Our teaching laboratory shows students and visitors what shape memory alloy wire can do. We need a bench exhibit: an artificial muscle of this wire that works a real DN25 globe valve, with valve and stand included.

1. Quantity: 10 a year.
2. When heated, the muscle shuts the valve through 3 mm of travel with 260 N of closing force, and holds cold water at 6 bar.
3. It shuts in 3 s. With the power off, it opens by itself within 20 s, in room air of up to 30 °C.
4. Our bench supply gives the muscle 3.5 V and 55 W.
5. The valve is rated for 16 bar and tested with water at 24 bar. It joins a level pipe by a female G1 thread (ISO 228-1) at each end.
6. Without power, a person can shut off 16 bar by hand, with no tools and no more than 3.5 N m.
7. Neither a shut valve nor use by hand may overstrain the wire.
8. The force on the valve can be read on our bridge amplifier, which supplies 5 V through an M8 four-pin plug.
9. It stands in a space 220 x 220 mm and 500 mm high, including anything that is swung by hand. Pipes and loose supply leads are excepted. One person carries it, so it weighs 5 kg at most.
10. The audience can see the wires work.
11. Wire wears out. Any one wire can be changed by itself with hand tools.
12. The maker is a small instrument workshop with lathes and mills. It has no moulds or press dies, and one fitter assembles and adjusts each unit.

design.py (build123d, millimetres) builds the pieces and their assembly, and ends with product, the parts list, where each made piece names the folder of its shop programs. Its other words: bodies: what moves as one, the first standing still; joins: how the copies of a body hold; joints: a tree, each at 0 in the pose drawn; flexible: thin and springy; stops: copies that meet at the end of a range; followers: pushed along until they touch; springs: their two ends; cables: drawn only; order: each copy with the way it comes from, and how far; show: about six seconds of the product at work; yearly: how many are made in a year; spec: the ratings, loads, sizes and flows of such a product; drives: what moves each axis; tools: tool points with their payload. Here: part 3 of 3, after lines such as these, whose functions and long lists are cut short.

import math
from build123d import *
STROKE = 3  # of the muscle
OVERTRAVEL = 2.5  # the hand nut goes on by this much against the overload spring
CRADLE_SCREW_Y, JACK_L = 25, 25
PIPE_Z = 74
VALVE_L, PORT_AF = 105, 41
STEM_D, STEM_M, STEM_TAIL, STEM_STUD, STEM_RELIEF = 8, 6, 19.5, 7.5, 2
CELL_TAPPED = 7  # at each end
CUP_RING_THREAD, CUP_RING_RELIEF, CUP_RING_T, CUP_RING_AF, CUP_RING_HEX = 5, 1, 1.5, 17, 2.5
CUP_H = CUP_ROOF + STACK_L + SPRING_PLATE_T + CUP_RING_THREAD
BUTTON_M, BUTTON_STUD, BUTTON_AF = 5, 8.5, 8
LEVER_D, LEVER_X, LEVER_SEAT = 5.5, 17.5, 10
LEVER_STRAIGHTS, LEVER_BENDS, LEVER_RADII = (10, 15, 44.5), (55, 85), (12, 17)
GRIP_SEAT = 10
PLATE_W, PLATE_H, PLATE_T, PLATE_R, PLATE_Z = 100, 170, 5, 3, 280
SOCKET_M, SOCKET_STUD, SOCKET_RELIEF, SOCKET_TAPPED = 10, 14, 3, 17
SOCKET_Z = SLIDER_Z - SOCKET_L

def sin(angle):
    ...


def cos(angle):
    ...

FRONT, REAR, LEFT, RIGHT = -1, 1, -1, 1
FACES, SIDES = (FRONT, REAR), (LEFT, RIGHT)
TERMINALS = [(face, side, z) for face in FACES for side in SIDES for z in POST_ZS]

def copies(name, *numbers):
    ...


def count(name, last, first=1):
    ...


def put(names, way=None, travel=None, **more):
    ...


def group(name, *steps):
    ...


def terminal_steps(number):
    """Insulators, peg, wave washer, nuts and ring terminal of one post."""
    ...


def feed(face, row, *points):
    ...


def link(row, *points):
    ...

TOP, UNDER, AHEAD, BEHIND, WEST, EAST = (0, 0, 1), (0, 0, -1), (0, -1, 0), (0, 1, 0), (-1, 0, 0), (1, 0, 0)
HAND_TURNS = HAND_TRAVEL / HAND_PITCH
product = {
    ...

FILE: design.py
    # Twelve branches of two strands are 4.7 mm2 along the axis, and the stroke shortens them by 3.6%.
    # Cold, they need 320 N to stretch, seals and weight 15 N; at the top the springs give 367 N.
    # Hot they pull 700 N at 150 MPa and 803 N at 172 MPa; springs and seals take 430 N of it at the seat.
    # Seated or blocked, they run on into the overload spring from 715 N, and have spent their 4% at 780 N.
    "drives": [{"joint": "stroke", "by": ["Wire crimp-1", "Muscle wire-1"], "rated": 270, "peak": 373, "speed": 1, "brake": False}],  # all six wires pull
    "tools": [{"on": "Rod socket-1", "at": [0, 0, SOCKET_Z], "payload_kg": 26.5}],
    # Heating rail: a programmable bench supply with current limit, pulse timer, output switch and remote input, on the two poles.
    # 3.5 V, 16 A, 55 W shut the valve in 3 s; about 1.5 V, 6.5 A keep it shut.
    # Each of three strings, 0.67 ohm: plus pole, lead, front left peg, front wire, front right peg, loop, rear right peg, rear wire, rear left peg, lead, minus pole.
    # The leads are 1 mm2 and carry 5.3 A. With the supply off, the wires cool in an estimated 15 s without the guards, and the springs open the valve; to be tested with the guards on.
    # Load cell: 5 V, 15 mA from the bench's bridge amplifier, whose cable plugs into the M8 connector at the cell's rear, and whose output goes to the remote input.
    # Open, the cell reads 60 N dry and 140 N with 16 bar under the stem. The supply backs off at 360 N and holds that: 75 N for the valve spring, 15 N for the seals and 270 N for the disc.
    # It switches off under 20 N (cell unplugged), or if 360 N aren't reached in 5 s, and gives a new pulse only once the reading is back under 200 N.
    "cables": [
        feed(FRONT, 0, (-63, -22, 346), (-78, -21, 330), (-95, -20, 317), (-106, -20, 306)),
        feed(FRONT, 1, (-52, -26, 326), (-58, -27, 309), (-71, -26, 298), (-87, -24, 295)),
        feed(FRONT, 2, (-63, -20, 314), (-78, -19, 301), (-93, -19, 293), (-103, -20, 291.5)),
        feed(REAR, 0, (-61, 22, 339), (-76, 21, 322), (-88, 17, 309), (-93, 14, 299)),
        feed(REAR, 1, (-68, 22, 321), (-81, 20, 306), (-90, 17, 296)),
        feed(REAR, 2, (-56, 23, 306), (-68, 22, 296), (-83, 20, 293)),
        link(0, (54, -19, 346), (62, -3, 330), (57, 16, 339)),
        link(1, (56, -19, 322), (65, -2, 312), (56, 17, 323)),
        link(2, (59, -19, 302), (77, -3, 292), (66, 15, 304)),
    ],
    "order": [
        group("trim", put("Stem-1"), put("Plug seal-1", UNDER, STEM_TAIL + 1), put("Plug-1", UNDER, STEM_TAIL + 2), put("Disc-1", UNDER, 15),
              put("Disc washer-1", UNDER, 12), put("Disc nut-1", UNDER, 10)),
        group("cup", put("Spring cup-1"), put("Overload spring-1", UNDER, CUP_H), put("Spring plate-1", UNDER, CUP_H), put("Cup ring-1", UNDER, CUP_RING_THREAD + 2)),
        # Stem and O-rings go in with silicone grease, and the seal box is packed with it.
        group("bonnet", put("Bonnet-1"), put("Collar-1", TOP, 10), put("Key pin-1", BEHIND, 12), put("@trim", UNDER, 55),
              *(put(name, TOP, 48) for name in ("Stem seal-1", "Back-up ring-1", "Stem seal-2", "Gland-1", "Valve spring-1")), put("@cup", TOP, 22)),
        group("left cradle", put("Cradle-1"), put(count("Cradle insert", 3), UNDER, 8)),
        group("right cradle", put("Cradle-2"), put(count("Cradle insert", 6, 4), UNDER, 8)),
        group("valve", put("Valve body-1"), put("Seat ring-1", TOP, 45), put("Bonnet seal-1", TOP, 5), put("@bonnet", TOP, 40),
              put("@left cradle", WEST, 32), put("@right cradle", EAST, 32), put("Base plate-1", UNDER, 10), put(count("Cradle screw", 4), UNDER, 12),
              put(count("Jack screw", 2), UNDER, JACK_L + 4)),
        *(group(f"foot {n}", put(f"Foot screw-{n}"), put(f"Foot nut-{n}", TOP, 32), put(f"Foot nut-{n + 4}", TOP, 16), put(f"Foot washer-{n}", TOP, 12)) for n in range(1, 5)),
        group("hand nut", put("Hand nut-1"), put(count("Lever", 2), UNDER, LEVER_SEAT + 1),
              *(put(f"Grip-{n}", (side * cos(sum(LEVER_BENDS) - 90), 0, sin(sum(LEVER_BENDS) - 90)), GRIP_SEAT + 1) for n, side in zip((1, 2), SIDES))),
        # The hand nut's thread and the cross pin's ends go in with MoS2 grease.
        group("column", put("Column-1"), put("Rod bush-1", UNDER, 14), put("Rod bush-2", TOP, 14), put("Yoke plate-1", UNDER, 12), put("Column nut-1", UNDER, 7),
              put(count("Column bolt", 2), UNDER, 18), put(count("Column bolt nut", 2), TOP, 8), put(count("Yoke leg", 2), UNDER, 5), put(count("Leg screw", 4), TOP, 12),
              put("Push rod-1", TOP, 100), put("Cross pin-1", EAST, 28), put("@hand nut", TOP, 120)),
        group("mount", put("Head flange-1"), put("Knurled ring-1", TOP, 5), put(["Left plate bracket-1", "Right plate bracket-1"], TOP, 12),
              put(count("Bracket screw", 2), UNDER, 18), put("Key plate-1", UNDER, 5), put(count("Flange bolt", 2), TOP, 22), put(count("Flange nut", 2), UNDER, 10)),
        # The cage screw draws the spring 2 shorter than it sits; it is taken out once bars and wires are on, and run in again before they come off.
        group("spring", put("Spring guide-1"), put("Return spring-1", UNDER, 45), put("Spring seat-1", UNDER, 10)),
        group("slider", put("Slider-1"), put("@spring", path=[[0, 0, -1.5], [26, 0, 0]])),
        *(group(f"terminal {n}", put(f"Terminal post-{n}"), *terminal_steps(n)) for n in range(1, len(TERMINALS) + 1)),
        group("head", put("Back plate-1"), put("@slider", UNDER, 155),
              *(put(name, path=[[0, 0, -2], [45, 0, 0]]) for name in count("Spring bar", 2)), put(count("Bar bolt", 2), AHEAD, 27), put(count("Bar nut", 2), BEHIND, 6),
              put(count("Post dowel", 6), AHEAD, 15), put(copies("Carrier", 1, 2), AHEAD, 10), put(copies("Carrier", 3, 4), BEHIND, 10),
              *(put(f"@terminal {n}", (0, face, 0), 25) for n, (face, _, _) in reversed(list(enumerate(TERMINALS, 1)))),
              put(count("Post bolt", 12), AHEAD, 27), put(count("Post nut", 12), BEHIND, 6),
              put(count("Guide spool", 3), AHEAD, 5), put([*copies("Wire guide", 1, 2), "Notched guide-1"], AHEAD, 14), put(count("Guide screw", 3), AHEAD, 22),
              put(count("Guide spool", 6, 4), BEHIND, 5), put([*copies("Wire guide", 3, 4), "Notched guide-2"], BEHIND, 14), put(count("Guide screw", 6, 4), BEHIND, 22),
              put([*count("Muscle wire", 6), *count("Wire crimp", 12)], in_place="threaded"),  # hooked on slack, with the slider off its stop
              put(count("Crimp screw", 6), AHEAD, 5), put(count("Crimp screw", 12, 7), BEHIND, 5), put("Rod socket-1", UNDER, SOCKET_STUD + 2)),
        put("@valve"),
        *(put(f"@foot {n}", UNDER, 12) for n in range(1, 5)),
        put(count("Foot washer", 8, 5), TOP, 8), put(count("Foot nut", 12, 9), TOP, 8),
        group("button", put("Load button-1"), put("Button nut-1", UNDER, BUTTON_STUD)),
        put("Load cell-1", TOP, CELL_TAPPED + 1), put("@button", TOP, CELL_TAPPED + 1),
        put("Left yoke bracket-1", WEST, 25), put("Right yoke bracket-1", EAST, 25), put("Clamp screw-1", EAST, 36),
        put("@column", TOP, 15), put(count("Leg bolt", 2), AHEAD, 18), put(count("Leg nut", 2), BEHIND, 6), put(count("Leg dowel", 2), BEHIND, 12),
        put("@mount", TOP, 80),
        put("@head", TOP, 20), put(count("Plate bolt", 2), AHEAD, 18), put(count("Plate nut", 2), BEHIND, 6), put(count("Plate dowel", 2), BEHIND, 10),
        # On the valve, with the slider on its stop, each guide is turned until its cold wire has 27 N a branch, and locked; then the button sets the shut point.
        put(["Plus pole-1", "Minus pole-1"], WEST, 10),  # each is crimped onto its three leads, which alone hold it
        # The guards go on last, once the wires are set, and come off first for a new wire.
        put("Guard-1", AHEAD, 40), put("Guard-2", BEHIND, 40), put(count("Guard bolt", 4), AHEAD, 18), put(count("Guard nut", 4), BEHIND, 6),
    ],
    "show": [
        *({"move": {"stroke": to}, "seconds": 1} for to in (-STROKE, 0, -STROKE, 0)),
        *({"move": {"override": to}, "seconds": 2} for to in (-360 * HAND_TURNS, 0)),
    ],
    "spec": {
        "size": [None, None, PLATE_Z + PLATE_H],
        "grams": 4600,
        "mates": [["Valve body-1", "G1"]],
        "volts": 3.5, "watts": 55,
        # Rated is the wires' whole pull, before the springs' share, which the drive's 270 N has taken off.
        "work": [{"drive": "stroke", "by": "motor", "out": "valve", "travel": STROKE, "newtons": 260, "rated": 700}],  # the motor is the wire
        "loads": [{"in": "Valve body-1", "bar": 16}, {"on": "Load button-1", "newtons": 860, "way": UNDER}, {"joint": "override", "newton_metres": 3.5}],
        # The body is rated PN16, and every valve is tested at 24 bar. The muscle shuts off 6 bar, with 1.9 MPa left on the seat's land, and the hand nut all 16.
        "flows": [{"of": "water", "bar": bar, "in": [2 - VALVE_L / 2, 0, PIPE_Z], "out": [VALVE_L / 2 - 2, 0, PIPE_Z], "open": dict.fromkeys(shut, 0), "shut": shut}
                  for bar, shut in ((6, {"stroke": -STROKE}), (16, {"override": -360 * HAND_TURNS, "overload": OVERTRAVEL}))],
    },
}
